We need a remote-controlled tracked mower with a front plow for our rental fleet. Customers hire it for steep banks and rough grass in summer and for snow on paths in winter. They are not careful: units get driven into kerbs, hosed off and thrown on a trailer. We expect to need about 800 a year.

It has to drive, mow and hold still on a 35 degree bank, with the operator standing clear, at 3 km/h or better. Cut at least 500 mm wide, with the height set from the remote anywhere between 30 and 140 mm. Crews work eight-hour days with no mains on site, so topping up is fine but waiting for a charge is not. Keep the electrics at 24 V to suit our depot chargers. It must fit through a 1,050 mm gate and into a 1.5 m trailer bay with the plow on, stay under 700 mm tall for low branches, and weigh less than 200 kg.

The plow should clear at least 800 mm, scrape down to the paving, and lift 15 kg of snow with its edge at least 80 mm up. Count on it hitting something solid: the edge has to take 1,300 N of push, even at one end. A customer must be able to take the plow off without tools, and our workshop must be able to renew whatever scrapes the ground. If the radio drops out or someone hits the stop, the tracks must stop and the blade must be still within 3 seconds. Rain, snow and an ordinary garden hose are normal life for it.

## Design

## What the bank and the kerb ask

I design to 150 kg, but my estimates of the groups add up to 175 kg, so I check the drive at 175.

- **Climbing 35°:** 175 × 9.81 × sin 35° = 985 N. Rolling drag at a tenth of the ground load adds 141 N, which makes about 1,130 N.
- **Holding 35°:** 985 N × 95.5 mm / 2 = 47 N m at each sprocket.
- **Hitting a kerb:** 1,300 N at the plow edge, nearly 400 mm below the plow's pivot, gives about 520 N m.
- **Tipping sideways:** the track lugs reach 467 mm from the centre. At 35° the centre of mass would have to be 467 / tan 35° = 667 mm up, which is above the whole machine.
- **Tipping backward:** with the plow off and the deck fully up, I estimate the centre of mass 280 mm up. Tracks of 32 links would put the rear idlers 262 mm behind it, and the machine would tip at 43°, only 8° beyond the bank. I use 34 links. They set the idlers 73 mm further back and take the centre of mass 8 mm with them: (262 + 73 - 8) / 280 = 1.17, or 49°. A start or stop then tips it only if the tracks grip with 1.17 times the load on them, against 0.94 on 32 links. The tracks still end 10 mm short of the rear cover's face.

## Eight hours without a socket

| Option | At the brief's limits | Result |
|---|---|---|
| Battery only | 2.5 kW at the blade × 8 h = 20 kWh, or 133 kg of cells at 150 Wh/kg | Uses most of the 200 kg and needs a charge |
| Engine driving blade and tracks mechanically | The transmission must follow a deck that rises 146 mm, or feed a separate blade drive | Too many exposed moving parts for hire |
| Engine for the blade, alternator for the tracks | 4.4 kW from the engine, 1.5 kW of it as current | Chosen |

The engine gives 14 N m at 3,000 rpm. At 80% efficiency the alternator takes 1.9 kW of the 4.4 kW and leaves 2.5 kW for cutting. Two 12 V, 24 Ah batteries in series cover the peaks.

## The blade sets the width

The engine stands on the deck and carries the blade on its own shaft. An engine on the frame would lighten the lift, but its blade belt would have to follow 146 mm of travel.

The blade sweeps 550 mm and clears the skirts by 8 mm a side. The deck is then 572 mm wide, the body 604 mm, and the machine over its 150 mm tracks 942 mm. Another 100 mm of cut would make it 1,042 mm, with 4 mm a side left in the gate. Tip speed is 314 rad/s × 0.275 m = 86 m/s.

A frame of 25 mm square tube stiffens the 3 mm deck round the engine, which shakes it at 50 Hz. I estimate the lowest rocking mode at 78 Hz; this needs a test.

## Lifting the deck level

Four cranks with 137 mm arms form two parallelograms. They swing 32.2° either side of level, so the blade moves from 20 to 166 mm and the deck ends at the same place fore and aft. A cross tube joins the front cranks, and tie rods turn the rear ones.

The actuators' leverage is smallest with the deck down: 2 × 1,500 N × 36 mm = 108 N m. The deck group, about 39 kg on 116 mm of arm, needs 44 N m. The screws lock themselves. A full lift takes 69 mm / 7 mm/s = 10 s.

## Track drive above the deck

A sprocket at idler height would put its motor inside the deck's space. I raise the sprocket to 287 mm, and an offset gearbox puts the motor 69 mm higher still. The motor then clears the plate of the raised deck by about 39 mm. On the sprocket's own axis it would hit the deck.

| Per track | Value |
|---|---|
| Reduction | 56/12 × 72/12 = 28 |
| Sprocket torque | 60 N m rated, 120 N m for seconds |
| Thrust of both tracks | 2 × 60 / 0.0955 = 1,257 N rated, 2,513 N peak |
| Speed | 10 teeth × 60 mm × 107 rpm = 3.9 km/h |
| Brake needed at the motor on 35° | 47 / 28 = 1.7 N m |

Each idler and roller runs on two sealed 6204 bearings. The idler axles have 40 mm of slot, with a tension screw at each end to keep them square. A post, a rib and an 8 mm motor plate on each side spread the track's offset load into the thin body side.

## A plow that meets kerbs

The plow swings on two 10 mm arms, lifted by one actuator under the nose. Just above the lower stop the kerb asks 520 N m / 120 mm = 4,300 N of the resting actuator. With the plow's weight and the snow it is (520 + 90) N m / 120 mm = 5,100 N, partly on estimated weights. An actuator that holds 4,500 N would miss that by 13%, so I use one that holds 6,000 N. Its finer screw takes 51 mm / 4 mm/s = 13 s for a full lift. At 5,100 N the pin at its rod bends with 2,550 N × 8 mm = 20 N m, or 210 MPa, which drawn steel carries. Its tab on the cross member sees about 140 MPa, which S235 carries. At the stop, a heel on each arm meets the cross member instead. The arms' lugs stand on that same member, so it feels the hit as a twist of 1,300 N × 317 mm = 410 N m. If one end takes it all, the 40 × 30 × 3 mm tube sees 410,000 / (2 × 37 × 27 × 3) = 68 MPa of shear, which S355 carries. Off the stop, the actuator's push bends the tube at mid-length: 506 N m / 3,390 mm³ rearward plus 313 N m / 4,070 mm³ upward make about 230 MPa, still below 355.

A 40 mm square tube behind the face carries the twist of a hit on one end. The edge is a separate strip of wear steel in slots, so it can be set down by 6 mm and then replaced. Four 16 mm pins and one 10 mm pin, all with spring clips, free the plow by hand. Its actuator stays on the machine, so no plug has to be pulled. Its free end can then hang to about 80 mm above the ground; it needs a hook, which isn't in the model yet.

## Making 800 a year

At this volume I avoid hard tools where sheet, tube and bar will do.

| Pieces | Material | Process and what it asks |
|---|---|---|
| Body sides, beams, deck, plow, ribs, cranks | S235 | Laser, press brake, weld; reliefs at folded corners |
| Rails, ties, cross tube | S235 | Sawn tube; square ends, holes only in the rails |
| Cross member; plow arms | S355 | Sawn tube; laser, with drilled pin holes |
| Hood, rear box | DC01, 1.5 mm | Laser, fold; hood roof rolled |
| Rear cover | DC01, 1.5 mm | Turret punch, which also forms the louvres |
| Sprockets, idlers, rollers | Ductile iron | Sand cast with 2° draft; seats turned |
| Axles, tie rods, pulleys, blade hub | C45 | Turned; keyways broached |
| Blade | 42CrMo4 | Laser, fold, harden to 45 HRC, grind |
| Edge strip | Wear steel, 450 HB | Laser |
| Flaps | Natural rubber | Die cut |

Engine, alternator, gearmotors, tracks, actuators, bearings and all electrical units but the relay board are bought.

## Stopping, and wiring that moves

The stop button has two contacts. One drops the contactor. The other removes the motor controller's enable signal and the current that holds off the engine's flywheel brake. The track brakes also close without power. If the radio drops out, the relay board applies the flywheel brake, which earths the magneto.

Leads to the deck and lift actuators hang in slack loops. The plow's lead runs inside the right frame rail. Plugs under the top rails free the lamps with the hood.

## Assembly and service

The frame is welded and coated first. Gearmotors, sprockets and wheels follow, then the cranks. The complete deck comes up from below and hangs on four pins. Tracks, electrics, batteries and rear cover come next, then plow arms and hood, and the plow last. To change a track, the workshop slackens the idlers and levers it off.

## Check against the brief

| Target | Verdict |
|---|---|
| 35° bank | Drive met: 1,257 N rated against 1,130 N. Backward tipping estimated at 49° with the plow off and the deck up. Starts and stops, grip, brakes and engine oiling on the bank to be tested. The radio's rated 300 m lets the operator stand clear |
| 3 km/h | Met by gearing: 3.9 km/h |
| Cut 500 mm wide, 30 to 140 mm high | Met: 550 mm, 20 to 166 mm |
| Eight hours, 24 V | 24 V met; the day's duty to be tested |
| 1,050 mm gate | Met: 942 mm |
| 1.5 m bay | Met: about 1,340 mm with the plow raised, over the stop button. Rough loading isn't shown; it needs a drop test |
| 700 mm height | Met: 599 mm at the starter handle |
| 200 kg | 175 kg estimated; to be weighed |
| Plow 800 mm wide, down to paving, 80 mm lift | Met: 930 mm, from 7 mm below the tracks to about 110 mm above |
| 15 kg of snow | Met: about 90 N m with the plow's weight, against 240 N m |
| 1,300 N at the edge | Cross member met: about 230 MPa against 355. Actuator met: 5,100 N with snow on the plow, against 6,000 N. Frame rails and a hit on one end to be tested |
| Plow off without tools, edge renewable | Met |
| Tracks stop, blade still in 3 s | The stop button cuts both. The tracks' stop on lost radio, and the estimated 1.5 s for the blade, to be tested |
| Rain, snow, hose | Gasketed cover and downward louvres; to be tested. The air outlet's plain slots in the right side let a hose jet in and must get a cowl first. No pressure washer |

These weak spots stay open:

- The blade has no clutch, so it also turns over the path while the engine charges during snow work. Before winter hire it needs a clutch, or an engine that may run with the blade off.
- Both track motors at full rating draw 74 A against the alternator's 54 A. At that current the batteries give about 60% of their 24 Ah, which covers the gap for about 40 minutes. If the day's duty drains them, the alternator must be larger, and the engine with it, as the blade needs the 2.5 kW that is left.
- With the plow off and the deck fully up, the estimated 49° leaves 14° on the bank, so the deck should be lowered there. A hirer may forget that, so before release the machine must be proved with starts and stops at 35° with the plow off and the deck up.
- The longer tracks wrap 66° of the sprocket, or 1.8 teeth, where 32 links would wrap 78°, or 2.2. The sprocket's grip at full pull must be tested too.
- The plow is 6 mm a side narrower than the tracks, and it has no float position. It must be tried on uneven paving; if it rides up or leaves snow, the eyes for its rod need slots.

design.py (build123d, millimetres) builds the pieces and their assembly, and ends with product, the parts list, where each made piece names the folder of its shop programs. Its other words: bodies: what moves as one, the first standing still; joins: how the copies of a body hold; joints: a tree, each at 0 in the pose drawn; stops: copies that meet at the end of a range; loops: pins that close a linkage; couples: gears, screws, belts and cables; rolls: how it runs on the floor; cables: drawn only; order: each copy with the way it comes from, and how far; show: about six seconds of the product at work; along: threaded on before the wire is fixed; yearly: how many are made in a year; spec: the ratings, loads, sizes and flows of such a product; drives: what moves each axis; tools: tool points with their payload. Part 1 of 4:

FILE: design.py
"""Remote-controlled tracked mower with a front plow. x runs to the machine's left, y to its rear, z up."""
import math

from build123d import *


SIDES = (1, -1)  # left, right
LOW = (Align.CENTER, Align.CENTER, Align.MIN)
HIGH = (Align.CENTER, Align.CENTER, Align.MAX)
CLEAR = {3: 3.4, 4: 4.5, 5: 5.5, 6: 6.6, 8: 9, 10: 11}  # clearance holes by thread
LOOSE = {5: 6, 6: 7}  # the same, where a folded panel meets the weldment
CLINCH_HOLE, STANDOFF_HOLE = {5: 6.4, 6: 8.7}, 7.1  # for clinch nuts and M4 clinch standoffs
WASHER_T = 2  # M10
END_WASHER_T = 4  # the washers on the shaft ends span the bores of sprocket and pulley

# Body; points are (y, z), a third number rounds the corner
BODY_X, SIDE_T, PANEL_T = 302, 2.5, 1.5
INSIDE_X = BODY_X - SIDE_T
HOOD_X, PANEL_X = INSIDE_X - 0.5, INSIDE_X - 1  # hood and rear cover go in between the coated side plates, which the hood screws spring in
NOSE_Y, NOSE_LOW, NOSE_HIGH, SILL_Z, TOP_Z = -441, 302, 438, 277, 562
HOOD_APEX, HOOD_R, HOOD_END, CHIN, CHIN_X = (-257, 528), 1300, -56, 22, 195
WALL_Y, FLOOR_Z, BACK_Y = 314, 285, 514
TOP_END, BACK_HIGH, BACK_BEVEL, LIP = 388, 464, 22, 34
GASKET_W, GASKET_T, GASKET_GAP, LEDGE_W = 15, 3, 2, 20  # the seal of the rear cover is squeezed by a third
LIP_IN = PANEL_T + GASKET_GAP
SKIRT = [(325, FLOOR_Z, 30), (270, 72, 30), (-216, 72, 15), (-216, SILL_Z, 38)]  # lower edge behind the track
WINDOWS = [
    [(-405, 364, 4), (-388, 361, 8), (-366, 331, 4), (-103, 331, 3), (-103, 515, 3), (-260, 478, 500), (-405, 418, 8)],
    [(-57, 445, 3), (5, 428, 160), (60, 394, 3), (125, 440, 200), (188, 468, 3), (176, 522, 3), (-57, 517, 3)],
    [(-55, 331, 3), (72, 331, 2), (10, 380, 150), (-55, 400, 12)],
    [(216, 526, 16), (240, 452, 30), (302, 452, 26), (302, 526, 3)],
]
HOOD_SCREWS = [(-424, 327), (-424, 409), (-375, 451), (-229, 507), (-80, 541)]
CHEEK_T, CHEEK_W, MESH_T = 3, 29, 0.8
MESH_X, MESH_Y, MESH_PITCH, MESH_SLOT, MESH_SKEW = 250, (-378, -96), 6, 3, 2
SIDE_VENTS = [[(117, -216), (224, -160), (224, -115), (117, -184)], [(117, -286), (204, -248), (204, -212), (117, -256)],
              [(117, -358), (184, -311), (184, -291), (117, -322)]]  # (x, y)
MIDDLE_VENTS = [(63, -223, -193), (57, -293, -265), (50, -361, -333)]  # half width, front, rear
LAMP_X, LAMP_Z, LAMP_D, LAMP_FOOT = 157, 368, 88, 13
FAN_AT, FAN_SIZE, FAN_T, FAN_HOLES, GRILLE_T = (416, 412), 92, 25, 82.5, 4  # 92 mm fan standard
SOCKET_AT, SOCKET_HOLES, SOCKET_CUT = (428, 482), 48, (32, 20)
RAIL_W, RAIL_H, RAIL_WALL, RAIL_TOP, RAIL_Y = 20, 40, 2, 330, (-374, 110)
RAIL_X, RAIL_Z = INSIDE_X - RAIL_W, RAIL_TOP - RAIL_H / 2  # inner face, middle
CAP_T, CAP_MARGIN, CAP_HOLE = 3, 1, 8  # caps on the front ends of the rails
MEMBER_W, MEMBER_WALL, TOP_RAIL, TOP_RAIL_Z, TOP_RAIL_L, VENT_D = 30, 3, 30, 545, WALL_Y - HOOD_END - 1, 6
COVER_X, COVER_Y, COVER_Z, COVER_T, COVER_SCREWS = 137, 135, (340, 482), 1.2, [(-85, 470), (8, 470), (74, 470)]
GROMMET_X, GROMMET_Z, GROMMET_D = 268, 502, 44
CLIP_SCREWS = [(-228, 492), (128, 489), (0, 545)]  # (x, z) on the wall: two for the plow's lead, one for the engine conduit
PLUG, PLUG_Y, PLUG_PILOT, HOOD_STUD, CLIP_D, CONDUIT_D = (22, 44, 16), -30, 3.2, (-300, 482), 5, 16  # harness plugs and lead clips
PLOW_PLUG_X = -90  # under the cross member

# Running gear: 150 x 60 x 34 rubber track
TRACK_X, TRACK_W, LINKS, BAND_T, LUG_H, CORD = 396, 150, 34, 14, 15, 5.5
TRACK_PHASE = 78  # from the start of the wrap to a tooth pocket
SEAM, SEAM_LINKS, SEAM_FIRST = 0.8, 4, 1  # the flash where the sections of the mould meet
TREAD = [(17, 5), (29, 4), (32, 13), (38, 13), (41, 4), (52, 5), (61, 15), (71, 15), (71, 9)]  # half a lug: across, along
HORN_X, HORN_W, HORN_H, POCKET, MUD_HOLE = 22, 16, 20, (24, 30, 12), (2.5, 12)
RUN_Z = LUG_H + BAND_T
IDLER_R, ROLLER_R, BEAM_Y, WHEELBASE = 74, 64, 45.5, 711
AXLE_Z, ROLLER_Z = RUN_Z + IDLER_R, RUN_Z + ROLLER_R
IDLER_Y = (BEAM_Y - WHEELBASE / 2, BEAM_Y + WHEELBASE / 2)
SPROCKET_AT, SPROCKET_R, TEETH, TOOTH_H, SPROCKET_T = (183, 287), 90, 10, 10, 18
SPROCKET_HUB, SPROCKET_L, SPROCKET_WEB, SPROCKET_BORE, SPROCKET_KEY, DRAFT = 46, 36, 8, 22, 32, 2  # hub and bore
SPROCKET_ENDS = (SPROCKET_T / 2 + 3 - SPROCKET_L, SPROCKET_T / 2 + 3)
BEAM_W, BEAM_T, BEAM_Z, BEAM_NOTCH, SLOT_IN, SLOT_OUT = 86, 4, (75, 139), 241.5, 30, 10
BEAM_OUT, BEAM_IN = TRACK_X + BEAM_W / 2, TRACK_X - BEAM_W / 2
AXLE_L, AXLE_THREAD, AXLE_COLLAR = BEAM_W - 2 * BEAM_T - 1, 25, 24  # the bolts clamp sleeves, inner rings and collar between the legs of the beam
RIM_W, RIM_T, WEB_T, WHEEL_HUB, WHEEL_L = 24, 6, 6, 60, 54
BEARING_D, BEARING_OUT, BEARING_W, BEARING_Z, WHEEL_LIP = 20, 47, 14, (-22, 8), 41  # 6204 seats
WHEEL_SEAT, AXLE_SEAT = BEARING_OUT - 0.02, BEARING_D - 0.02  # N7 for the ring that turns, g6 for the one that stands
BEARING_GAP, BEARING_END = BEARING_Z[1] - BEARING_Z[0] - BEARING_W, BEARING_Z[1] + BEARING_W
SLEEVE_L = AXLE_L / 2 + 0.3 - BEARING_END
CIRCLIP_D, CIRCLIP_T = 49.5, 1.75  # DIN 472 groove
STUB, STUB_Y, STUB_Z, RIB_Y, RIB_T = (60, 40, 2.5), (-160, 190), 104, -202, 4  # stubs
POST_W, POST_T, POST_FOOT, GUSSET_H, GUSSET_Y = 70, 6, 80, 22, 22  # posts
STUB_L = BEAM_IN - BODY_X
LUG_T, LUG_SIZE, LUG_Y, SPACER_L, EYE_W = 6, (28, 36), 238.5, 7, 12
TENSION_X, TENSION_IN_X = (TRACK_X + s * (BEAM_W / 2 + SPACER_L + EYE_W / 2) for s in SIDES)  # inner tension screws
TENSION_HOLE = 12  # in rib and stubs; the rib is the lug of the front inner screw, which ends in the stub

# Gearmotor
MOTOR_OFFSET, MOTOR_LEAN, MOTOR_R, FLANGE_R, CASE_R, CASE_L = 70, 9, 53, 62, 64, 42
PINION_TEETH, WHEEL_TEETH, MODULES = 12, (56, 72), (0.8, 1.25)
STAGES = [teeth / PINION_TEETH for teeth in WHEEL_TEETH]
CASE_BOLT_R, CASE_BOLTS, MOTOR_PLATE_T = 54, (195, 245, 295, 345), 8
SEAT_Z = TRACK_X - BODY_X + SPROCKET_ENDS[0]

# Deck lift; angles turn from the rear (+y) upward
PIVOT_Y, PIVOT_Z, PIN, SMALL_PIN, PIN_PLAY, PIN_BORE = (-311, -6), 310, 16, 10, 0.3, 16.2  # play in cut holes, size of drilled ones
ARM_L, ARM_ANGLE, LEVER_L, LEVER_ANGLE, TORQUE_L, TORQUE_ANGLE = 137, 32.2, 70, 98, 102, 111  # arm lengths
CRANK_X, CRANK_T, HUB_D, HUB_L, BUSH_D, BUSH_L, TORQUE_D, TORQUE_WALL = 226, 6, 32, 52, 22, 16, 22, 2.5
CRANK_PIN_L, LEVER_PIN_L, TIE_BOLT_L, PLOW_PIN_L, ARM_TIP = 90, 75, 45, 32, 12
BALL_W, ROD_END_L, TIE_D, TIE_THREAD = 14, 43, 10, 24  # M10 rod end
TIE_X = CRANK_X + CRANK_T + SPACER_L + BALL_W / 2  # the rod passes 5 outside the head of the hanger pin
TIE_L = PIVOT_Y[1] - PIVOT_Y[0] - 2 * ROD_END_L + 30
ACTUATOR_X, ACTUATOR_FOOT, ROD_D, TAB_T = RAIL_X - 3.5, (-85, 356), 20, 6
LIFT_BODY, PLOW_BODY = 145, 142  # from the foot pin to the end of the tube
LIFT_MOTOR, PLOW_MOTOR = (39, 90), (32, 0)  # beside the tube: distance, angle
FORK_X = ACTUATOR_X + ROD_D / 2 + 1
TORQUE_TUBE_L = 2 * FORK_X

# Deck
DECK_X, DECK_Y, DECK_Z, DECK_T, DECK_SKIRT, DECK_LIP = 286, (-366, 290), 262, 3, 106, 57
DECK_WALL_Y, DECK_WALL_T, DECK_WALL_H = 262, 2, 97
DECK_RIB, DECK_RIB_L, DECK_RIB_Y, DECK_TIE_X = (25, 25, 1.5), 550, (-150, 50), 115  # a frame round the engine, which then rocks at about 78 Hz, well above its 50
DECK_TIE_L = DECK_RIB_Y[1] - DECK_RIB_Y[0] - DECK_RIB[0]
TAILPIPE_AT, TAILPIPE_D = (-112, -180), 25  # from the crankshaft
HANGER_X = CRANK_X - 1 - CRANK_T
FLAPS, FLAP_PITCH, FLAP_T, FLAP_Z, FLAP_SCREW_Z, STRIP_T = 6, 96, 4, (163, 255), 240, 2
FLAP_W = FLAP_PITCH - 1
FLAP_SCREWS = [(i - FLAPS + 0.5) * FLAP_PITCH / 2 for i in range(2 * FLAPS)]
CHAINS, CHAIN_PITCH, CHAIN_AT, CHAIN_ROD, CHAIN_SLOT, CHAIN_LUG_X = 19, 28, (276, DECK_Z + 6), 5, (5, 17), 266
ENGINE_Y, ENGINE_PCD, ENGINE_BOLTS, SHAFT_D, SHAFT_END = -50, 203, (30, 150, 210, 330), 25, 80  # mower engine standard
PULLEY_TOP, PULLEY_L, PULLEY_D, BELT_C, ALTERNATOR_SHAFT = 22, 24, (80, 71), 251, 20  # V-belt section A
ALTERNATOR_Y, ALTERNATOR_BOLTS = ENGINE_Y + BELT_C, [(x, y) for x in (-70, 70) for y in (-30, 30)]
BELT_TRAVEL, GROOVE_ANGLE = 24, 34  # ISO 4183 groove for section A on pulleys up to 118
CUT_W, CUT_Z, BLADE_W, BLADE_T, WING_L, WING_H, WING_ANGLE, EDGE_L, EDGE_ANGLE = 550, 166, 56, 4, 70, 24, 30, 130, 30
BLADE_TIP = math.sqrt((CUT_W / 2) ** 2 - (BLADE_W / 2) ** 2)
BLADE_HUB, BLADE_SCREW_X = (40, 68, 10), 26  # neck, flange, flange thickness
GUARD_X, GUARD_Y, GUARD_Z, GUARD_FLANGE, GUARD_FLANGE_END = 56, (-108, 259), 198, 22, 140
GUARD_BOLTS = [(s * (GUARD_X + 12), y) for s in SIDES for y in (24, 120)]

# Plow
PLOW_W, PLOW_T, PLOW_TOP_X = 930, 3, 380
PLOW_FACE = [(-676, 20), (-642, 85), (-648, 245), (-686, 326), (-672.4, 332.4)]
EDGE_T, EDGE_W, EDGE_DROP, EDGE_SCREW, EDGE_SCREWS = 4, 52, 9, 35, [113 * i for i in range(-4, 5)]
EDGE_SLOT, PLOW_FLANGE, PLOW_FLANGE_X = 6, (36, 5), 445  # slots to set a worn strip down; width and angle of the flange behind the edge
PLOW_PIVOT, PLOW_PINS = (-420, 392), [(-516, 205), (-585, 170)]  # pivot and second pin
PLOW_ARM_X, PLOW_ARM_T, FORK_T, FORK_GAP = 221, 10, 5, 0.5
PLOW_TUBE, PLOW_TUBE_WALL, PLOW_TUBE_Z, EYE_TOE = 40, 2, 110, 6  # square tube behind the plow's face
PLOW_FOOT, PLOW_SLOPE, PLOW_REACH = (-398, 262), 28, 175
PLOW_RANGE, PLOW_DOWN, HEEL_Z, RIB_TOE = (-4.5, 18), -2.6, (298, 312), 24  # range, heel and ribs

# Electrical box
BATTERY, BANK_X, BATTERY_Y, POLE_AT = (125, 165, 175), -148, 402, (40, -62)
CLAMP_W, CLAMP_T, CLAMP_LIP, CASE_PLAY, PAD = 30, 2, 20, 4, (30, 12, 5)  # the cases vary by 2; sponge pads fill the play
BATTERY_X, CLAMP_X = [BANK_X - s * BATTERY[0] / 2 for s in SIDES], [BANK_X - s * (BATTERY[0] + CASE_PLAY + 4) for s in SIDES]
STANDOFF_L, BOARD_T = 8, 1.6
BOARD_AT, BOARD_SIZE, BOARD_HOLES = (170, 442), (160, 76), (148, 64)
BOARD_PLUGS = {"left": (-52, 30), "right": (-17, 30), "engine": (18, 30), "receiver": (50, 30), "supply": (58, -30), "controller": (-2, -30), "panel": (-28, -30), "fan": (-54, -30)}
CONTROLLER_AT, CONTROLLER_HOLES, CONTROLLER_STUDS = (175, 367), (140, 44), (48, 20, -28, -48)
BREAKER_AT, CONTACTOR_AT, EAR_HOLES = (42, 440), (42, 350), 60
BLOCK_AT, BLOCK_STUDS, SOLENOID_AT, RECEIVER_AT = (70, 435), (26, 24), (190, 435), (240, 470)
FUSES_AT, FUSE_STUDS, DRAIN_AT = (150, 472), [(-16, -7), (16, -7), (-16, 7), (0, 7), (16, 7)], (288, 340)
PANEL_PLUG_AT = (62, 474)
REAR_SCREWS, REAR_SCREW_IN = (-255, -85, 85, 255), 19
STOP_AT, PILOT_AT, START_AT, KEY_AT, ROCKER_AT, METER_AT = (40, 425), (110, 430), (110, 380), (165, 380), (165, 430), (230, 430)
PANEL_HOLE, ROCKER_CUT, METER_CUT = 22.3, (13, 19.2), (45, 26)
LOUVRES, LOUVRE, LOUVRE_PITCH, LOUVRE_AT = 6, (100, 10, 5), 16, (-170, 395)
AERIAL_X, AERIAL_DOWN, AERIAL_STUD, AERIAL_HOLE = 165, 90, (12, 14), 12.3  # on the slope of the rear cover


def polar(centre, radius, angle):
    return centre[0] + radius * math.cos(math.radians(angle)), centre[1] + radius * math.sin(math.radians(angle))


def heading(a, b):
    return math.degrees(math.atan2(b[1] - a[1], b[0] - a[0]))


def between(a, b, share):
    return a[0] + (b[0] - a[0]) * share, a[1] + (b[1] - a[1]) * share


def grid(size):
    return [(i * size[0] / 2, j * size[1] / 2) for i in SIDES for j in SIDES]


def beside(points, gap, closed=False):
    """The polyline that runs at that distance to the left of the points."""
    out = []
    for i, p in enumerate(points):
        before = heading(points[i - 1], p) if i or closed else heading(p, points[1])
        after = heading(p, points[(i + 1) % len(points)]) if i < len(points) - 1 or closed else before
        half = ((after - before + 180) % 360 - 180) / 2
        out.append(polar(p, gap / math.cos(math.radians(half)), before + half + 90))
    return out


def outline(corners):
    """A sketch through (u, v) corners; a third number is the corner's radius."""
    area = sum(a[0] * b[1] - a[1] * b[0] for a, b in zip(corners, corners[1:] + corners[:1]))
    with BuildSketch() as sketch:
        Polygon(*[c[:2] for c in (corners if area > 0 else corners[::-1])], align=None)
        for u, v, *radius in corners:
            if radius and radius[0]:
                fillet(sketch.vertices().sort_by_distance((u, v, 0))[0], radius[0])
    return sketch.sketch


def folded(points, t, r=None):
    """The section of a folded sheet, t thick to the left of the points. Bends have the inside radius r, or a point's third number."""
    near, far = [points[0][:2]], beside(points, t)
    for i, (a, p, b) in enumerate(zip(points, points[1:], points[2:]), 1):
        inside, left = p[2] if len(p) > 2 else r or t, (heading(p, b) - heading(a, p)) % 360 < 180
        near.append((*p[:2], inside + t * left))
        far[i] = (*far[i], inside + t * (not left))
    return outline(near + [points[-1][:2]] + far[::-1])


def lever(start, end, r0, r1):
    """A tapered arm with round ends."""
    way, flare = heading(start, end), math.degrees(math.acos((r0 - r1) / math.dist(start, end)))
    with BuildSketch() as arm:
        with BuildLine():
            Line(polar(start, r0, way - flare), polar(end, r1, way - flare))
            ThreePointArc(polar(end, r1, way - flare), polar(end, r1, way), polar(end, r1, way + flare))
            Line(polar(end, r1, way + flare), polar(start, r0, way + flare))
            ThreePointArc(polar(start, r0, way + flare), polar(start, r0, way + 180), polar(start, r0, way - flare))
        make_face()
    return arm.sketch


def across(x, at, side=1, angle=0, way=1):
    """A place at (y, z) on that side of the machine. Its z points outward (way -1: inward), its x stands at that angle from +y."""
    return Plane((side * x, *at), x_dir=(0, *polar((0, 0), 1, angle)), z_dir=(side * way, 0, 0)).location


def upright(x, t, side, at=(0, 0)):
    """The place of a plate, t thick, whose inner face lies at x on that side."""
    return Pos(side * (x + t / 2) - t / 2, *at)


def facing(point, way, x_dir=(1, 0, 0)):
    return Plane(point, x_dir=x_dir, z_dir=way).location


def on_face(point, angle, x=0.0):
    """The plane through a (y, z) point whose normal stands at that angle from +y."""
    return Plane((x, *point), x_dir=(1, 0, 0), z_dir=(0, *polar((0, 0), 1, angle)))


# Places that follow from the sizes
HOOD_LINE = [(HOOD_END, TOP_Z), (*HOOD_APEX, HOOD_R - PANEL_T), (NOSE_Y, NOSE_HIGH), (NOSE_Y, NOSE_LOW)]
HOOD_CENTRE = beside(HOOD_LINE[:3], HOOD_R)[1]
BACK_LINE = [(BACK_Y, FLOOR_Z + BACK_BEVEL), (BACK_Y, BACK_HIGH), (TOP_END, TOP_Z)]
BACK_SLOPE = heading(BACK_LINE[2], BACK_LINE[1])
REAR_PLANES = [on_face(polar(BACK_LINE[2], REAR_SCREW_IN, BACK_SLOPE), BACK_SLOPE + 90), on_face(polar(BACK_LINE[0], REAR_SCREW_IN, 90), 0)]
AERIAL_PLANE = on_face(polar(BACK_LINE[2], AERIAL_DOWN, BACK_SLOPE), BACK_SLOPE + 90, AERIAL_X)
LOUVRE_PLACES = [(LOUVRE_AT[0], LOUVRE_AT[1] + (i - (LOUVRES - 1) / 2) * LOUVRE_PITCH) for i in range(LOUVRES)]
LIP_LINE = [(BACK_Y - LIP_IN, FLOOR_Z + BACK_BEVEL - GASKET_GAP), beside(BACK_LINE, LIP_IN)[1], (TOP_END - LIP_IN / math.sin(math.radians(-BACK_SLOPE)), TOP_Z)]
LIP_ENDS = polar(LIP_LINE[0], LIP, 90), polar(LIP_LINE[2], LIP, BACK_SLOPE)
MOTOR_AT = polar(SPROCKET_AT, MOTOR_OFFSET, 90 - MOTOR_LEAN)
CASE_HOLES = [polar(SPROCKET_AT, CASE_BOLT_R, a - MOTOR_LEAN) for a in CASE_BOLTS]
PIVOTS = [(y, PIVOT_Z) for y in PIVOT_Y]
HANGER_PINS = [polar(p, ARM_L, ARM_ANGLE) for p in PIVOTS]
LEVER_PINS = [polar(p, LEVER_L, LEVER_ANGLE) for p in PIVOTS]
TORQUE_AT = polar(PIVOTS[0], TORQUE_L, TORQUE_ANGLE)
PLOW_EYE = polar(PLOW_FOOT, PLOW_REACH, 180 + PLOW_SLOPE)
PLOW_BACK = beside(PLOW_FACE, -PLOW_T)
PLOW_TAIL = polar(PLOW_FACE[0], *PLOW_FLANGE)
EDGE_SLOPE = heading(*PLOW_FACE[:2])
EDGE_PLANE = on_face(polar(PLOW_FACE[0], EDGE_SCREW, EDGE_SLOPE), EDGE_SLOPE + 90)
FORK_HALF = PLOW_ARM_T / 2 + FORK_GAP + FORK_T
PLOW_TUBE_L, PLOW_LEAN = 2 * (PLOW_ARM_X - FORK_HALF), heading(*PLOW_FACE[1:3]) - 90
FAN_SCREWS = [(FAN_AT[0] + u, FAN_AT[1] + v) for u, v in grid((FAN_HOLES, FAN_HOLES))]
SOCKET_SCREWS = [(SOCKET_AT[0] + s * SOCKET_HOLES / 2, SOCKET_AT[1]) for s in SIDES]
WALL_POSTS = [(at[0] + u, at[1] + v) for at, holes in ((BOARD_AT, BOARD_HOLES), (CONTROLLER_AT, CONTROLLER_HOLES)) for u, v in grid(holes)]
WALL_POSTS += [(at[0] + s * EAR_HOLES / 2, at[1]) for at in (BREAKER_AT, CONTACTOR_AT) for s in SIDES]
FLOOR_POSTS = [(at[0] + s * EAR_HOLES / 2, at[1]) for at in (BLOCK_AT, SOLENOID_AT, RECEIVER_AT, FUSES_AT) for s in SIDES]
FLOOR_STANDOFFS = [*FLOOR_POSTS, PANEL_PLUG_AT]
WALL_IN, FLOOR_IN = WALL_Y + PANEL_T, FLOOR_Z + PANEL_T
TRACK_WHEELS = [(SPROCKET_AT, SPROCKET_R), ((IDLER_Y[0], AXLE_Z), IDLER_R), ((IDLER_Y[1], AXLE_Z), IDLER_R)]
TRACK_RUNS = [heading(a, b) - math.degrees(math.acos((ra - rb) / math.dist(a, b))) for (a, ra), (b, rb) in zip(TRACK_WHEELS, TRACK_WHEELS[1:] + TRACK_WHEELS[:1])]
TOOTH_ANGLE = TRACK_RUNS[2] + math.degrees(TRACK_PHASE / (SPROCKET_R + CORD))


# ---------------------------------------------------------------- frame and panels
def side_blank():
    with BuildSketch() as blank:
        add(outline([(NOSE_Y, SILL_Z, 20), (NOSE_Y, NOSE_HIGH, 3), (*HOOD_APEX, HOOD_R), (HOOD_END, TOP_Z), *[(*p, 3) for p in BACK_LINE[::-1]],
                     (BACK_Y - BACK_BEVEL, FLOOR_Z, 3), *SKIRT]))
        for window in WINDOWS:
            add(outline(window), mode=Mode.SUBTRACT)
        for places, d in (([MOTOR_AT], 2 * FLANGE_R + 6), (PIVOTS, PIN + PIN_PLAY), (HOOD_SCREWS, LOOSE[6]), (CASE_HOLES, CLEAR[8]),
                          ([(-352, 294)], 14), ([(BEAM_Y, ROLLER_Z)], 26)):  # the last lets a socket reach the roller bolt
            with Locations(*places):
                Circle(d / 2, mode=Mode.SUBTRACT)
    return blank.sketch


def make_left_side_plate():
    with BuildPart() as plate:
        with BuildSketch(Plane.YZ):
            add(side_blank())
            with Locations(FAN_AT):
                Circle(FAN_SIZE / 2 - 3, mode=Mode.SUBTRACT)
            with Locations(SOCKET_AT):
                RectangleRounded(*SOCKET_CUT, 2, mode=Mode.SUBTRACT)
            with Locations(*FAN_SCREWS, *SOCKET_SCREWS):
                Circle(CLEAR[4] / 2, mode=Mode.SUBTRACT)
        extrude(amount=SIDE_T)
    return plate.part


def make_right_side_plate():
    with BuildPart() as plate:
        with BuildSketch(Plane.YZ):
            add(side_blank())
            with Locations(FAN_AT), PolarLocations(32, 16):  # air outlet
                SlotOverall(28, 4, mode=Mode.SUBTRACT)
        extrude(amount=SIDE_T)
    return plate.part


def box_tube(w, h, wall, length):
    """Rectangular tube along y from the origin, w across x."""
    with BuildPart() as tube:
        with BuildSketch(Plane.XZ):
            RectangleRounded(w, h, 2 * wall)
            RectangleRounded(w - 2 * wall, h - 2 * wall, wall, mode=Mode.SUBTRACT)
        extrude(amount=-length)
    return tube.part


def make_frame_rail():
    with BuildPart() as rail:
        add(box_tube(RAIL_W, RAIL_H, RAIL_WALL, RAIL_Y[1] - RAIL_Y[0]))
        with Locations(*[across(0, (y - RAIL_Y[0], PIVOT_Z - RAIL_Z)) for y in PIVOT_Y]):
            Cylinder(PIN_BORE / 2, RAIL_W, mode=Mode.SUBTRACT)
    return rail.part


def make_rail_cap():
    """Keeps the rail's end square where the cross member bears on it; the hole is a vent, and on the right passes the plow's lead"""
    with BuildPart() as cap:
        with BuildSketch(Plane.XZ):
            RectangleRounded(RAIL_W - 2 * CAP_MARGIN, RAIL_H - 2 * CAP_MARGIN, 2 * RAIL_WALL - CAP_MARGIN)
            Circle(CAP_HOLE / 2, mode=Mode.SUBTRACT)
        extrude(amount=CAP_T)
    return cap.part


def make_cross_member():
    with BuildPart() as member:
        add(box_tube(MEMBER_W, RAIL_H, MEMBER_WALL, 2 * RAIL_X))
        with Locations((0, RAIL_X - PLOW_PLUG_X, -RAIL_H / 2)):
            Cylinder(2, 3 * MEMBER_WALL, mode=Mode.SUBTRACT)  # M4 for the plug's screw; it is the vent in welding
    return member.part


def make_top_rail():
    with BuildPart() as rail:
        add(box_tube(TOP_RAIL, TOP_RAIL, PANEL_T, TOP_RAIL_L))
        with Locations((0, PLUG_Y - HOOD_END - 1, -TOP_RAIL / 2)):
            Cylinder(PLUG_PILOT / 2, 3 * PANEL_T, mode=Mode.SUBTRACT)
    return rail.part


def make_beam_stub():
    with BuildPart() as stub:
        add(box_tube(*STUB, STUB_L))
        with Locations((0, STUB_L / 2, -STUB[1] / 2)):
            Cylinder(VENT_D / 2, 3 * STUB[2], mode=Mode.SUBTRACT)  # drain
        with Locations(across(0, (TENSION_IN_X - BODY_X, AXLE_Z - STUB_Z))):
            Cylinder(TENSION_HOLE / 2, STUB[0], mode=Mode.SUBTRACT)
    return stub.part


def make_beam_rib():
    with BuildPart() as rib:
        with BuildSketch(Plane.XZ):
            add(outline([(0, 84), (STUB_L, 84), (STUB_L, 128, 4), (11, 195, 30), (4, 312, 2), (0, 312)]))
            with Locations((TENSION_IN_X - BODY_X, AXLE_Z)):
                Circle(TENSION_HOLE / 2, mode=Mode.SUBTRACT)
        extrude(amount=RIB_T / 2, both=True)
    return rib.part


def make_post():  # carries the track's moment from the front stub up to the rail
    with BuildPart() as post:
        with BuildSketch(Plane.YZ):
            Rectangle(POST_W, RAIL_TOP - RAIL_H - POST_FOOT, align=(Align.CENTER, Align.MIN))
        extrude(amount=POST_T)
    return post.part


def make_post_gusset():
    reach = RAIL_W - POST_T
    with BuildPart() as gusset:
        with BuildSketch(Plane.XZ):
            add(outline([(0, 0), (-reach, 0), (-reach, -4), (-3, -GUSSET_H), (0, -GUSSET_H)]))
        extrude(amount=POST_T / 2, both=True)
    return gusset.part


def make_motor_plate():  # ties the rear stub and the gearbox to the wall of the rear box
    front, rear, leg = RAIL_Y[1] + 8, WALL_Y - 8, (STUB_Y[1] - 50, STUB_Y[1] + 50)
    with BuildPart() as plate:
        with BuildSketch(Plane.YZ):
            add(outline([(front, 312, 4), (front, 250, 40), (leg[0], POST_FOOT, 6), (leg[1], POST_FOOT, 6), (leg[1] + 10, 230, 50), (rear, FLOOR_Z, 20), (rear, 372, 6),
                         (MOTOR_AT[0], 372), (MOTOR_AT[0], 312)]))
            with Locations(MOTOR_AT):
                Circle(FLANGE_R + 3, mode=Mode.SUBTRACT)
            with Locations(*CASE_HOLES):
                Circle(4, mode=Mode.SUBTRACT)  # M8
        extrude(amount=MOTOR_PLATE_T)
    return plate.part


def make_track_beam():
    leg_top = BEAM_Z[1] - 2 * BEAM_T - 1
    height = leg_top - BEAM_Z[0]
    with BuildPart() as beam:
        with BuildSketch(Plane.XZ):
            add(folded([(BEAM_W / 2, BEAM_Z[0]), (BEAM_W / 2, BEAM_Z[1]), (-BEAM_W / 2, BEAM_Z[1]), (-BEAM_W / 2, BEAM_Z[0])], BEAM_T))
        extrude(amount=WHEELBASE, both=True)
        with BuildSketch(Plane.YZ):
            with Locations((0, BEAM_Z[0] + height / 2)):
                SlotCenterToCenter(WHEELBASE + 2 * SLOT_OUT, height)
            with Locations((0, BEAM_Z[1])):
                Rectangle(WHEELBASE + 2 * SLOT_OUT, height)
            with Locations((0, ROLLER_Z)):
                Circle(CLEAR[10] / 2, mode=Mode.SUBTRACT)
            with Locations(*[(s * (WHEELBASE + SLOT_OUT - SLOT_IN) / 2, AXLE_Z) for s in SIDES]):
                SlotCenterToCenter(SLOT_IN + SLOT_OUT, CLEAR[10], mode=Mode.SUBTRACT)
        extrude(amount=BEAM_W, both=True, mode=Mode.INTERSECT)
        with BuildSketch(Plane.XY.offset(BEAM_Z[1])):
            SlotOverall(2 * ROLLER_R + 10, RIM_W + 10, rotation=90)  # the roller's crown stands through
            with Locations((0, WHEELBASE / 2), (0, -WHEELBASE / 2)):
                RectangleRounded(RIM_W + 10, WHEELBASE - 2 * BEAM_NOTCH, 12)
        extrude(amount=-BEAM_T, mode=Mode.SUBTRACT)
    return beam.part


def make_tension_lug():
    w, h = LUG_SIZE
    with BuildPart() as lug:
        with BuildSketch(Plane.XZ):
            add(outline([(0, -h / 2), (w, -h / 2, 5), (w, h / 2, 5), (0, h / 2)]))
            with Locations((TENSION_X - BEAM_OUT, 0)):
                Circle(CLEAR[10] / 2, mode=Mode.SUBTRACT)
        extrude(amount=LUG_T / 2, both=True)
    return lug.part


def make_rear_box():
    low, _, top = LIP_LINE
    with BuildPart() as box:
        with BuildSketch(Plane.YZ):
            add(folded([LIP_ENDS[1], top, (WALL_Y, TOP_Z), (WALL_Y, FLOOR_Z), (low[0] + FLOOR_Z - low[1], FLOOR_Z), low, LIP_ENDS[0]], PANEL_T))
        extrude(amount=INSIDE_X, both=True)
        with BuildSketch(Plane.XZ.offset(-WALL_Y)):
            for places, d in (([(s * GROMMET_X, GROMMET_Z) for s in SIDES], GROMMET_D), (WALL_POSTS, STANDOFF_HOLE), (COVER_SCREWS + CLIP_SCREWS, CLEAR[5])):
                with Locations(*places):
                    Circle(d / 2)
        extrude(amount=-PANEL_T, mode=Mode.SUBTRACT)
        with BuildSketch(Plane.XY.offset(FLOOR_Z)):
            for places, d in ((FLOOR_STANDOFFS, STANDOFF_HOLE), ([(x, BATTERY_Y) for x in CLAMP_X], CLEAR[8]), ([(s * DRAIN_AT[0], DRAIN_AT[1]) for s in SIDES], VENT_D)):
                with Locations(*places):
                    Circle(d / 2)
        extrude(amount=PANEL_T, mode=Mode.SUBTRACT)
        with Locations(*REAR_PLANES), Locations(*[(x, 0) for x in REAR_SCREWS]):
            Cylinder(CLINCH_HOLE[5] / 2, 4 * LIP_IN, mode=Mode.SUBTRACT)
    return box.part


def make_cover_ledge():
    """Carries the gasket down each side from lip to lip, and is the gutter outside it"""
    with BuildPart() as ledge:
        with BuildSketch(Plane.YZ):
            add(folded([LIP_ENDS[0], LIP_LINE[1], LIP_ENDS[1]], PANEL_T))
        extrude(amount=LEDGE_W)
    return ledge.part


def back_line(margin):
    """The outside of the rear cover, from that far above the bevel to that far below the roof."""
    return [polar(BACK_LINE[0], margin, 90), BACK_LINE[1], polar(BACK_LINE[2], margin, BACK_SLOPE)]


def make_cover_gasket():  # as it is before the cover squeezes it
    opening = INSIDE_X - LEDGE_W
    with BuildPart() as gasket:
        with BuildSketch(Plane.YZ):
            add(folded(beside(back_line(REAR_SCREW_IN - GASKET_W / 2), LIP_IN - GASKET_T), GASKET_T, 2 * PANEL_T))
        extrude(amount=opening + GASKET_W, both=True)
        with BuildSketch(Plane.YZ):
            add(folded(back_line(REAR_SCREW_IN + GASKET_W / 2), 2 * GASKET_T, 1))
        extrude(amount=opening, both=True, mode=Mode.SUBTRACT)
        with Locations(*REAR_PLANES), Locations(*[(x, 0) for x in REAR_SCREWS]):
            Cylinder(2.5, 4 * LIP_IN, mode=Mode.SUBTRACT)
    return gasket.part


def cover_panel():
    """The rear cover without its louvres."""
    with BuildPart() as cover:
        with BuildSketch(Plane.YZ):
            add(folded(back_line(3), PANEL_T))
        extrude(amount=PANEL_X, both=True)
        with BuildSketch(Plane.XZ.offset(-BACK_Y)):
            with Locations(STOP_AT, PILOT_AT, START_AT, KEY_AT):
                Circle(PANEL_HOLE / 2)  # 22 mm panel standard
            for at, cut in ((ROCKER_AT, ROCKER_CUT), (METER_AT, METER_CUT)):
                with Locations(at):
                    Rectangle(*cut)
        extrude(amount=PANEL_T, mode=Mode.SUBTRACT)
        with Locations(*REAR_PLANES), Locations(*[(x, 0) for x in REAR_SCREWS]):
            Cylinder(LOOSE[5] / 2, 6 * PANEL_T, mode=Mode.SUBTRACT)
        with Locations(AERIAL_PLANE):
            Cylinder(AERIAL_HOLE / 2, 6 * PANEL_T, mode=Mode.SUBTRACT)
    return cover.part


def make_rear_cover():
    length, width, height = LOUVRE
    with BuildPart(mode=Mode.PRIVATE) as louvre:  # open toward -y
        with BuildSketch(Plane.YZ):
            add(outline([(-width / 2, 0), (width / 2, 0), (-width / 2, height)]))
        extrude(amount=length / 2, both=True)
        with BuildSketch(Plane.XZ):
            add(outline([(-length / 2, 0), (length / 2, 0), (length / 2 - height, height), (height - length / 2, height)]))
        extrude(amount=width, both=True, mode=Mode.INTERSECT)
    with BuildPart() as cover:
        add(cover_panel())
        for y, mode in ((BACK_Y, Mode.ADD), (BACK_Y - PANEL_T, Mode.SUBTRACT)):
            with Locations(*[facing((x, y, z), (0, 1, 0), (-1, 0, 0)) for x, z in LOUVRE_PLACES]):
                add(louvre.part, mode=mode)
    return cover.part


def hood_angle(y):
    return math.degrees(math.acos((y - HOOD_CENTRE[0]) / HOOD_R))


def vents():
    """Each vent as the plane that touches the hood at its middle, and its corners in that plane."""
    plans = [[(s * x, y) for x, y in vent[::s]] for vent in SIDE_VENTS for s in SIDES]
    plans += [[(-x, a), (x, a), (x, b), (-x, b)] for x, a, b in MIDDLE_VENTS]
    for plan in plans:
        angle = hood_angle(sum(y for _, y in plan) / 4)
        yield on_face(polar(HOOD_CENTRE, HOOD_R, angle), angle), [(x, HOOD_R * math.sin(math.radians(angle - hood_angle(y)))) for x, y in plan]


def make_hood():
    with BuildPart() as hood:
        with BuildSketch(Plane.YZ):
            add(folded([*HOOD_LINE, (NOSE_Y + CHIN, NOSE_LOW)], PANEL_T))
        extrude(amount=HOOD_X, both=True)
        with BuildSketch(Plane.XZ.offset(-NOSE_Y)):
            with Locations(*[(s * (CHIN_X + 60), NOSE_LOW - 6) for s in SIDES]):
                Rectangle(120, 20)  # the chin ends short of the plow arms
        extrude(amount=-CHIN, mode=Mode.SUBTRACT)
        with Locations(*[facing((s * LAMP_X, NOSE_Y, LAMP_Z), (0, -1, 0)) for s in SIDES]):
            Cylinder(LAMP_D / 2 + 1, 4 * PANEL_T, mode=Mode.SUBTRACT)
        with Locations(*[(s * LAMP_X, NOSE_Y + LAMP_FOOT, NOSE_LOW) for s in SIDES]):
            Cylinder(CLEAR[5] / 2, 4 * PANEL_T, mode=Mode.SUBTRACT)
        for plane, corners in vents():
            with BuildSketch(plane):
                add(outline([(*c, 4) for c in corners]))
        extrude(amount=-6, mode=Mode.SUBTRACT)
    return hood.part


def make_vent_mesh():
    radii, angles = (HOOD_R - PANEL_T, HOOD_R - PANEL_T - MESH_T), [hood_angle(y) for y in MESH_Y]
    with BuildPart() as mesh:
        with BuildSketch(Plane.YZ.offset(-MESH_X)):
            with BuildLine():
                for r in radii:
                    Spline(*[polar(HOOD_CENTRE, r, angles[0] + (angles[1] - angles[0]) * i / 4) for i in range(5)])
                for a in angles:
                    Line(*[polar(HOOD_CENTRE, r, a) for r in radii])
            make_face()
        extrude(amount=2 * MESH_X, dir=(1, 0, 0))
        slots = []
        for plane, (a, b, c, d) in vents():
            count = round(abs(b[0] - a[0]) / MESH_PITCH)
            for i in range(-MESH_SKEW, count):
                start, end = between(a, b, i / count), between(d, c, (i + MESH_SKEW) / count)
                slots += (plane * outline(beside([start, end], -MESH_SLOT / 2) + beside([end, start], -MESH_SLOT / 2))).faces()
        extrude(slots, amount=-6, mode=Mode.SUBTRACT)
    return mesh.part


def make_hood_cheek():
    line = [polar(HOOD_LINE[0], 5, heading(*HOOD_LINE[:2])), HOOD_APEX, HOOD_LINE[2], (NOSE_Y, NOSE_LOW + 8)]
    outer, inner = beside(line, PANEL_T), beside(line, CHEEK_W)
    with BuildPart() as cheek:
        with BuildSketch(Plane.YZ):
            add(outline([outer[0], (*outer[1], HOOD_R - PANEL_T), (*outer[2], 5), outer[3], (*inner[3], 4), (*inner[2], 10), (*inner[1], 1000), (*inner[0], 4)]))
            with Locations(*HOOD_SCREWS):
                Circle(CLINCH_HOLE[6] / 2, mode=Mode.SUBTRACT)
            with Locations(HOOD_STUD):
                Circle(2.5, mode=Mode.SUBTRACT)  # M5 clinch stud
        extrude(amount=CHEEK_T)
    return cheek.part


def make_alternator_cover():
    low, top = COVER_Z
    relief = 2 * COVER_T + 1
    with BuildPart() as cover:
        with BuildSketch(Plane.XZ.offset(-COVER_Y - relief)):
            add(folded([(COVER_X, low), (COVER_X, top), (-COVER_X, top), (-COVER_X, low)], COVER_T))
        extrude(amount=COVER_Y + 2 * relief - WALL_Y)
        with BuildSketch(Plane.YZ):
            add(folded([(WALL_Y, top - 26), (WALL_Y, top), (COVER_Y, top), (COVER_Y, top - 14)], COVER_T))
        extrude(amount=COVER_X - relief, both=True)
        with Locations(*[facing((x, WALL_Y, z), (0, 1, 0)) for x, z in COVER_SCREWS]):
            Cylinder(CLINCH_HOLE[5] / 2, 4 * COVER_T, mode=Mode.SUBTRACT)
    return cover.part


def make_battery_clamp():
    span, half = CLAMP_X[1] - CLAMP_X[0], BATTERY[1] / 2 + CASE_PLAY
    with BuildPart() as clamp:
        with BuildSketch():
            RectangleRounded(span + 26, CLAMP_W, 5)
            with GridLocations(span, 0, 2, 1):
                Circle(CLEAR[8] / 2, mode=Mode.SUBTRACT)
        extrude(amount=CLAMP_T)
        for x in BATTERY_X:
            with BuildSketch(Plane.YZ.offset(x - BANK_X)):
                add(folded([(POLE_AT[1], 0), (half, 0), (half, -CLAMP_LIP)], CLAMP_T))  # the wall is the stop in front
            extrude(amount=CLAMP_W / 2, both=True)
    return clamp.part


def make_relay_board():
    with BuildPart() as board:
        with BuildSketch():
            Rectangle(*BOARD_SIZE)
            with Locations(*grid(BOARD_HOLES)):
                Circle(4.3 / 2, mode=Mode.SUBTRACT)
        extrude(amount=BOARD_T)
    return board.part


# ---------------------------------------------------------------- running gear
def track_line(out):
    """The closed line at that distance outside the three wheels; it starts where the track comes on to the sprocket."""
    with BuildLine() as line:
        for i, (centre, r) in enumerate(TRACK_WHEELS):
            CenterArc(centre, r + out, TRACK_RUNS[i - 1], (TRACK_RUNS[i] - TRACK_RUNS[i - 1]) % 360)
            after, r_after = TRACK_WHEELS[(i + 1) % 3]
            Line(polar(centre, r + out, TRACK_RUNS[i]), polar(after, r_after + out, TRACK_RUNS[i]))
    return line.wire()


def track_places(shift):
    """A place on the band's inner face for each link: x across, y along, z outward."""
    cord, places = track_line(CORD), []
    start = min(range(1000), key=lambda i: math.dist(tuple(cord @ (i / 1000))[:2], polar(SPROCKET_AT, SPROCKET_R + CORD, TOOTH_ANGLE))) / 1000
    for i in range(LINKS):
        point, way = cord @ ((start + (i + shift) / LINKS) % 1), cord % ((start + (i + shift) / LINKS) % 1)
        angle = heading((0, 0), (way.X, way.Y)) - 90
        if math.dist(polar((point.X, point.Y), 1, angle), (BEAM_Y, 180)) < math.dist((point.X, point.Y), (BEAM_Y, 180)):
            angle += 180
        places.append(on_face(polar((point.X, point.Y), -CORD, angle), angle).location)
    return places


def make_track():
    top = [(u, -v) for u, v in TREAD] + [(64, 0)] + TREAD[::-1]
    with BuildPart(mode=Mode.PRIVATE) as link:
        for z, grow in ((BAND_T - 3, 3.5), (BAND_T + LUG_H, 0)):
            with BuildSketch(Plane.XY.offset(z)):
                Polygon(*beside(top, -grow, closed=True), align=None)
        loft(ruled=True)
        with BuildSketch(Plane.YZ.offset(HORN_X)):
            add(outline([(-14, 3), (-6, -HORN_H, 5), (6, -HORN_H, 5), (14, 3)]))
        extrude(amount=HORN_W / 2, both=True)
        mirror(about=Plane.YZ)
    with BuildPart(mode=Mode.PRIVATE) as mud_hole:
        with BuildSketch():
            Polygon(*[polar((0, 0), r, 45 * i) for i, r in enumerate(MUD_HOLE * 4)], align=None)
        extrude(amount=1.5 * BAND_T, both=True)
    with BuildPart() as track:
        for out, half in ((BAND_T, TRACK_W / 2), (BAND_T + 2, 13)):  # band and centre rib
            with BuildSketch(Plane.YZ):
                add(Face(track_line(out), [track_line(0)]))
            extrude(amount=half, both=True)
        with Locations(*track_places(0.5)):
            add(link.part)
        with Locations(*track_places(0)[SEAM_FIRST::SEAM_LINKS]), Locations((0, 0, BAND_T - SEAM)):
            Box(TRACK_W - 2 * SEAM, 2 * SEAM, 2 * SEAM, align=LOW)
        with Locations(*track_places(0)):
            Box(POCKET[0], POCKET[1], 2 * POCKET[2], mode=Mode.SUBTRACT)
            add(mud_hole.part, mode=Mode.SUBTRACT)
    return track.part


def wheel_section(radius, stock=0.0):
    """Half the section of a cast wheel, (r, z), with stock on the faces that are turned."""
    lean = math.tan(math.radians(DRAFT))
    hub, end, rim = WHEEL_HUB / 2, WHEEL_L / 2 + stock, radius - RIM_T
    half = [(0, end), (hub - stock * lean, end), (hub + (WHEEL_L - WEB_T) / 2 * lean, WEB_T / 2, 4), (rim - 1, WEB_T / 2, 4), (rim, RIM_W / 2, 1.5),
            (radius + stock, RIM_W / 2)]
    return [(r, -z, *more) for r, z, *more in half] + [(radius + stock + 0.5, 0)] * bool(stock) + half[::-1]


def wheel(radius):
    with BuildPart() as body:
        with BuildSketch(Plane.XZ):
            add(outline(wheel_section(radius)))
        revolve(axis=Axis.Z)
        Cylinder(WHEEL_LIP / 2, WHEEL_L, mode=Mode.SUBTRACT)
        with Locations((0, 0, BEARING_Z[0])):
            Cylinder(WHEEL_SEAT / 2, WHEEL_L, align=LOW, mode=Mode.SUBTRACT)
        chamfer(body.edges().group_by(Axis.Z)[-1].sort_by(SortBy.RADIUS)[0], 1)
        with Locations((0, 0, BEARING_END)):
            Cylinder(CIRCLIP_D / 2, CIRCLIP_T + 0.1, align=LOW, mode=Mode.SUBTRACT)
    return body.part


def make_idler():
    return wheel(IDLER_R)


def make_roller():
    return wheel(ROLLER_R)


def make_axle():
    with BuildPart() as axle:
        Cylinder(AXLE_SEAT / 2, AXLE_L)
        chamfer(axle.edges().filter_by(GeomType.CIRCLE), 1)
        Cylinder(AXLE_COLLAR / 2, BEARING_GAP)
        with Locations(*[facing((0, 0, s * AXLE_L / 2), (0, 0, s)) for s in SIDES]):
            Cylinder(5, AXLE_THREAD, align=HIGH, mode=Mode.SUBTRACT)  # M10
            Cylinder(8.5 / 2, AXLE_THREAD + 5, align=HIGH, mode=Mode.SUBTRACT)
    return axle.part

def sprocket_casting(stock=0.0):
    """The sprocket as cast, parted in its middle plane; its hub stands out toward -z."""
    half_tooth, pitch = math.degrees(11 / SPROCKET_R), 360 / TEETH
    bottom, top = SPROCKET_ENDS
    lean, hub, rim = math.tan(math.radians(DRAFT)), SPROCKET_HUB / 2, SPROCKET_R - 9
    with BuildPart() as casting:
        for way in SIDES:
            for z in (0, SPROCKET_T / 2):
                root, tip = SPROCKET_R - z * lean, SPROCKET_R + TOOTH_H - z * lean
                flank = half_tooth - math.degrees(z * lean / SPROCKET_R)
                with BuildSketch(Plane.XY.offset(way * z)):
                    with BuildLine():
                        for a in [i * pitch for i in range(TEETH)]:
                            Polyline(*[polar((0, 0), r, a + b) for r, b in ((root, -flank), (tip, 4 - flank), (tip, flank - 4), (root, flank))])
                            ThreePointArc(*[polar((0, 0), root, a + b) for b in (flank, pitch / 2, pitch - flank)])
                    make_face()
            loft(ruled=True)
        with BuildSketch(Plane.XZ):
            add(outline([(0, bottom - stock), (hub + (bottom - stock) * lean, bottom - stock), (hub, 0), (hub - (top + stock) * lean, top + stock), (0, top + stock)]))
        revolve(axis=Axis.Z)
        with BuildSketch(Plane.XZ):
            for way, end in ((1, top), (-1, -bottom)):
                add(outline([(hub - (end + 5) * lean, way * (end + 5)), (hub - SPROCKET_WEB / 2 * lean, way * SPROCKET_WEB / 2, 4),
                             (rim - 1, way * SPROCKET_WEB / 2, 3), (rim + 2, way * (end + 5))]))
        revolve(axis=Axis.Z, mode=Mode.SUBTRACT)
        with PolarLocations(53, TEETH // 2):
            for way in SIDES:
                Cone(19, 19 + SPROCKET_T * lean, SPROCKET_T, rotation=(90 - 90 * way, 0, 0), align=LOW, mode=Mode.SUBTRACT)
    return casting.part


def keyway(bore, width):
    """How far a DIN 6885 keyway reaches from the hub's axis."""
    return bore / 2 + {6: 2.8, 8: 3.3}[width]


def keyed_bore(bore, width):
    with BuildSketch() as hole:
        Circle(bore / 2)
        Rectangle(keyway(bore, width), width, align=(Align.MIN, Align.CENTER))
    return hole.sketch


def make_sprocket():
    with BuildPart() as sprocket:
        add(sprocket_casting())
        Cylinder(SPROCKET_BORE / 2, 2 * SPROCKET_L, mode=Mode.SUBTRACT)
        chamfer(sprocket.edges().group_by(Axis.Z)[0].sort_by(SortBy.LENGTH)[0], 0.5)
        extrude(keyed_bore(SPROCKET_BORE, 6), SPROCKET_L, both=True, mode=Mode.SUBTRACT)
    return sprocket.part


# ---------------------------------------------------------------- deck lift
def crank(front):
    arm, pin, tube = polar((0, 0), ARM_L, ARM_ANGLE), polar((0, 0), LEVER_L, LEVER_ANGLE), polar((0, 0), TORQUE_L, TORQUE_ANGLE)
    with BuildPart() as plate:
        with BuildSketch(Plane.YZ):
            add(lever((0, 0), arm, 24, ARM_TIP))
            add(lever((0, 0), pin, 24, 14))
            if front:
                add(lever((0, 0), tube, 24, 18))
                with Locations(tube):
                    Circle(TORQUE_D / 2 + 0.15, mode=Mode.SUBTRACT)
            Circle(HUB_D / 2 + 0.15, mode=Mode.SUBTRACT)
            with Locations(arm, pin):
                Circle((SMALL_PIN + PIN_PLAY) / 2, mode=Mode.SUBTRACT)
        extrude(amount=CRANK_T)
    return plate.part


def make_front_crank():
    return crank(True)


def make_rear_crank():
    return crank(False)


def make_crank_cheek():
    pin, tube = polar((0, 0), LEVER_L, LEVER_ANGLE), polar((0, 0), TORQUE_L, TORQUE_ANGLE)
    with BuildPart() as cheek:
        with BuildSketch(Plane.YZ):
            add(lever(tube, pin, 16, 12))
            add(lever(tube, polar((0, 0), 50, 122), 16, 8))
            add(lever(pin, polar((0, 0), 50, 122), 12, 8))
            with Locations(tube):
                Circle(VENT_D / 2, mode=Mode.SUBTRACT)
            with Locations(pin):
                Circle(SMALL_PIN / 2 + 0.2, mode=Mode.SUBTRACT)  # room for the welding jig's error
        extrude(amount=CRANK_T)
    return cheek.part


def sleeve(outside, bore, length, edge=0.0):
    with BuildPart() as ring:
        Cylinder(outside / 2, length, align=LOW)
        Cylinder(bore / 2, length, align=LOW, mode=Mode.SUBTRACT)
        if edge:
            chamfer(ring.edges().filter_by(GeomType.CIRCLE), edge)
    return ring.part


def make_crank_hub():
    return sleeve(HUB_D, BUSH_D, HUB_L, 0.5)


def make_torque_tube():
    return sleeve(TORQUE_D, TORQUE_D - 2 * TORQUE_WALL, TORQUE_TUBE_L)


def make_tie_rod():
    with BuildPart() as rod:
        Cylinder(TIE_D / 2, TIE_L)  # M10 at both ends
        chamfer(rod.edges().filter_by(GeomType.CIRCLE), 1)
    return rod.part


def lug(corners, pin, radius, bore, t):
    """A plate in the yz plane: a foot through the corners, and a round eye at the pin."""
    a, b = corners[0], corners[-1]
    touch = [polar(pin, radius, heading(pin, p) + s * math.degrees(math.acos(radius / math.dist(pin, p[:2])))) for p, s in ((b, 1), (a, -1))]
    with BuildPart() as plate:
        with BuildSketch(Plane.YZ):
            add(outline([*corners, *touch]))
            with Locations(pin):
                Circle(radius)
                Circle((bore + PIN_PLAY) / 2, mode=Mode.SUBTRACT)
        extrude(amount=t)
    return plate.part


def make_actuator_tab():
    y = ACTUATOR_FOOT[0]
    return lug([(y - 11, RAIL_TOP - 30, 3), (y + 35, RAIL_TOP - 30, 3), (y + 35, RAIL_TOP - 4)], ACTUATOR_FOOT, 11, SMALL_PIN, TAB_T)


def make_hanger():
    drop = DECK_Z - HANGER_PINS[0][1]
    return lug([(-34, drop), (13, drop)], (0, 0), ARM_TIP, SMALL_PIN, CRANK_T)


# ---------------------------------------------------------------- deck
def make_deck():
    relief, low = 2 * DECK_T + 1, DECK_Z - DECK_SKIRT
    with BuildPart() as deck:
        with BuildSketch(Plane.XZ.offset(-DECK_Y[1])):
            add(folded([(DECK_X, low), (DECK_X, DECK_Z), (-DECK_X, DECK_Z), (-DECK_X, low)], DECK_T))
        extrude(amount=DECK_Y[1] - DECK_Y[0] - relief)
        with BuildSketch(Plane.YZ):
            add(outline([(DECK_Y[0] + relief, DECK_Z), (DECK_Y[0] + relief, low, 65), (DECK_Y[1], low, 50), (DECK_Y[1], DECK_Z)]))
        extrude(amount=DECK_X, both=True, mode=Mode.INTERSECT)
        with BuildSketch(Plane.YZ):
            add(folded([(0, DECK_Z), (DECK_Y[0], DECK_Z), (DECK_Y[0], DECK_Z - DECK_LIP)], DECK_T))
        extrude(amount=DECK_X - relief, both=True)
        with BuildSketch(Plane.XY.offset(DECK_Z)):
            with Locations((0, ENGINE_Y)):
                Circle(30.5)
                with Locations(TAILPIPE_AT):
                    Circle(TAILPIPE_D / 2 + 3.5)
            with Locations(*[polar((0, ENGINE_Y), ENGINE_PCD / 2, a) for a in ENGINE_BOLTS]):
                Circle(CLEAR[8] / 2)
            with Locations(*GUARD_BOLTS):
                Circle(CLINCH_HOLE[5] / 2)
            with Locations((0, ALTERNATOR_Y)):
                SlotCenterToCenter(BELT_TRAVEL, 32, rotation=90)
                with Locations(*ALTERNATOR_BOLTS):
                    SlotCenterToCenter(BELT_TRAVEL, CLEAR[8], rotation=90)
            with Locations((0, CHAIN_AT[0])), GridLocations(CHAIN_PITCH, 0, CHAINS, 1):
                SlotOverall(*CHAIN_SLOT[::-1], rotation=90)
        extrude(amount=-DECK_T, mode=Mode.SUBTRACT)
        with Locations(*[facing((x, DECK_Y[0], FLAP_SCREW_Z), (0, 1, 0)) for x in FLAP_SCREWS]):
            Cylinder(CLEAR[6] / 2, 4 * DECK_T, mode=Mode.SUBTRACT)
    return deck.part


def make_deck_wall():
    """Closes the cutting chamber at the rear to 4 below the blade, and keeps the chains away from it"""
    half = DECK_X - DECK_T
    with BuildPart() as wall:
        with BuildSketch(Plane.XZ):
            add(outline([(-half, -DECK_WALL_H), (half, -DECK_WALL_H), (half, 0, DECK_T), (-half, 0, DECK_T)]))
        extrude(amount=-DECK_WALL_T)
    return wall.part


def make_deck_rib():  # carries the engine across to the skirts
    return box_tube(*DECK_RIB, DECK_RIB_L)


def make_deck_tie():  # joins the ribs beside the feet of the engine
    return box_tube(*DECK_RIB, DECK_TIE_L)


def make_chain_lug():
    drop = DECK_Z - CHAIN_AT[1]
    with BuildPart() as plate:
        with BuildSketch(Plane.YZ):
            add(outline([(-30, drop), (12, drop), (7, 7, 4), (-7, 7, 4)]))
            Circle(CLEAR[CHAIN_ROD] / 2, mode=Mode.SUBTRACT)
        extrude(amount=DECK_T)
    return plate.part


def make_flap():
    with BuildPart() as flap:
        with BuildSketch():
            with Locations((0, sum(FLAP_Z) / 2 - FLAP_SCREW_Z)):
                Rectangle(FLAP_W, FLAP_Z[1] - FLAP_Z[0])
            with GridLocations(FLAP_PITCH / 2, 0, 2, 1):
                Circle(CLEAR[6] / 2, mode=Mode.SUBTRACT)
        extrude(amount=FLAP_T)
    return flap.part


def make_flap_strip():
    with BuildPart() as strip:
        with BuildSketch():
            RectangleRounded(FLAPS * FLAP_PITCH - 12, 22, 3)
            with Locations(*[(x, 0) for x in FLAP_SCREWS]):
                Circle(CLEAR[6] / 2, mode=Mode.SUBTRACT)
        extrude(amount=STRIP_T)
    return strip.part


def make_belt_guard():
    """A tray with four walls, shut against the deck."""
    top, out, relief, inside = DECK_Z - DECK_T, GUARD_X + GUARD_FLANGE, 2 * PANEL_T + 1, GUARD_X - PANEL_T
    front, rear = GUARD_Y
    with BuildPart() as guard:
        with BuildSketch(Plane.XZ.offset(-GUARD_Y[1])):
            add(folded([(out, top), (GUARD_X - PANEL_T, top), (GUARD_X - PANEL_T, GUARD_Z), (PANEL_T - GUARD_X, GUARD_Z), (PANEL_T - GUARD_X, top), (-out, top)], PANEL_T))
        extrude(amount=GUARD_Y[1] - GUARD_Y[0])
        with Locations((0, GUARD_FLANGE_END, top - 3 * PANEL_T)):
            Box(3 * out, GUARD_Y[1], 10, align=(Align.CENTER, Align.MIN, Align.MIN), mode=Mode.SUBTRACT)  # a socket reaches the alternator's bolts
        with Locations(*[(0, y, GUARD_Z - PANEL_T) for y in GUARD_Y]):
            Box(2 * out, 2 * relief, relief + 1, align=LOW, mode=Mode.SUBTRACT)
        with BuildSketch(Plane.YZ):
            add(folded([(rear - PANEL_T, top), (rear - PANEL_T, GUARD_Z), (front + PANEL_T, GUARD_Z), (front + PANEL_T, top)], PANEL_T))
        extrude(amount=GUARD_X - relief, both=True)
        with Locations((0, front + PANEL_T / 2, top), (0, rear - PANEL_T / 2, top)):
            Box(2 * inside - 1, PANEL_T, top - GUARD_Z - relief, align=HIGH)
        with Locations((0, (ENGINE_Y + ALTERNATOR_Y) / 2, GUARD_Z)):
            Cylinder(VENT_D / 2, 4 * PANEL_T, mode=Mode.SUBTRACT)  # drain
        with Locations((0, ENGINE_Y, GUARD_Z)):
            Cylinder(BLADE_HUB[0] / 2 + 3, 4 * PANEL_T, mode=Mode.SUBTRACT)
        with Locations(*[(*p, top) for p in GUARD_BOLTS]):
            Cylinder(CLEAR[5] / 2, 4 * PANEL_T, mode=Mode.SUBTRACT)
    return guard.part


def pulley_groove(pitch_d):
    """The (r, z) corners of an A-section groove to ISO 4183."""
    rim, depth, half = pitch_d / 2 + 3.3, 12, 6.5
    root = half - depth * math.tan(math.radians(GROOVE_ANGLE / 2))
    return [(rim, PULLEY_L / 2 + half), (rim - depth, PULLEY_L / 2 + root), (rim - depth, PULLEY_L / 2 - root), (rim, PULLEY_L / 2 - half)]


def pulley(pitch_d, bore, key):
    with BuildPart() as body:
        add(sleeve(2 * pulley_groove(pitch_d)[0][0], bore, PULLEY_L, 0.5))
        with BuildSketch(Plane.XZ):
            add(outline(pulley_groove(pitch_d)))
        revolve(axis=Axis.Z, mode=Mode.SUBTRACT)
        extrude(keyed_bore(bore, key), PULLEY_L, mode=Mode.SUBTRACT)
    return body.part


def make_engine_pulley():
    return pulley(PULLEY_D[0], SHAFT_D, 8)


def make_alternator_pulley():
    return pulley(PULLEY_D[1], ALTERNATOR_SHAFT, 6)


PULLEY_Z = DECK_Z - PULLEY_TOP - PULLEY_L
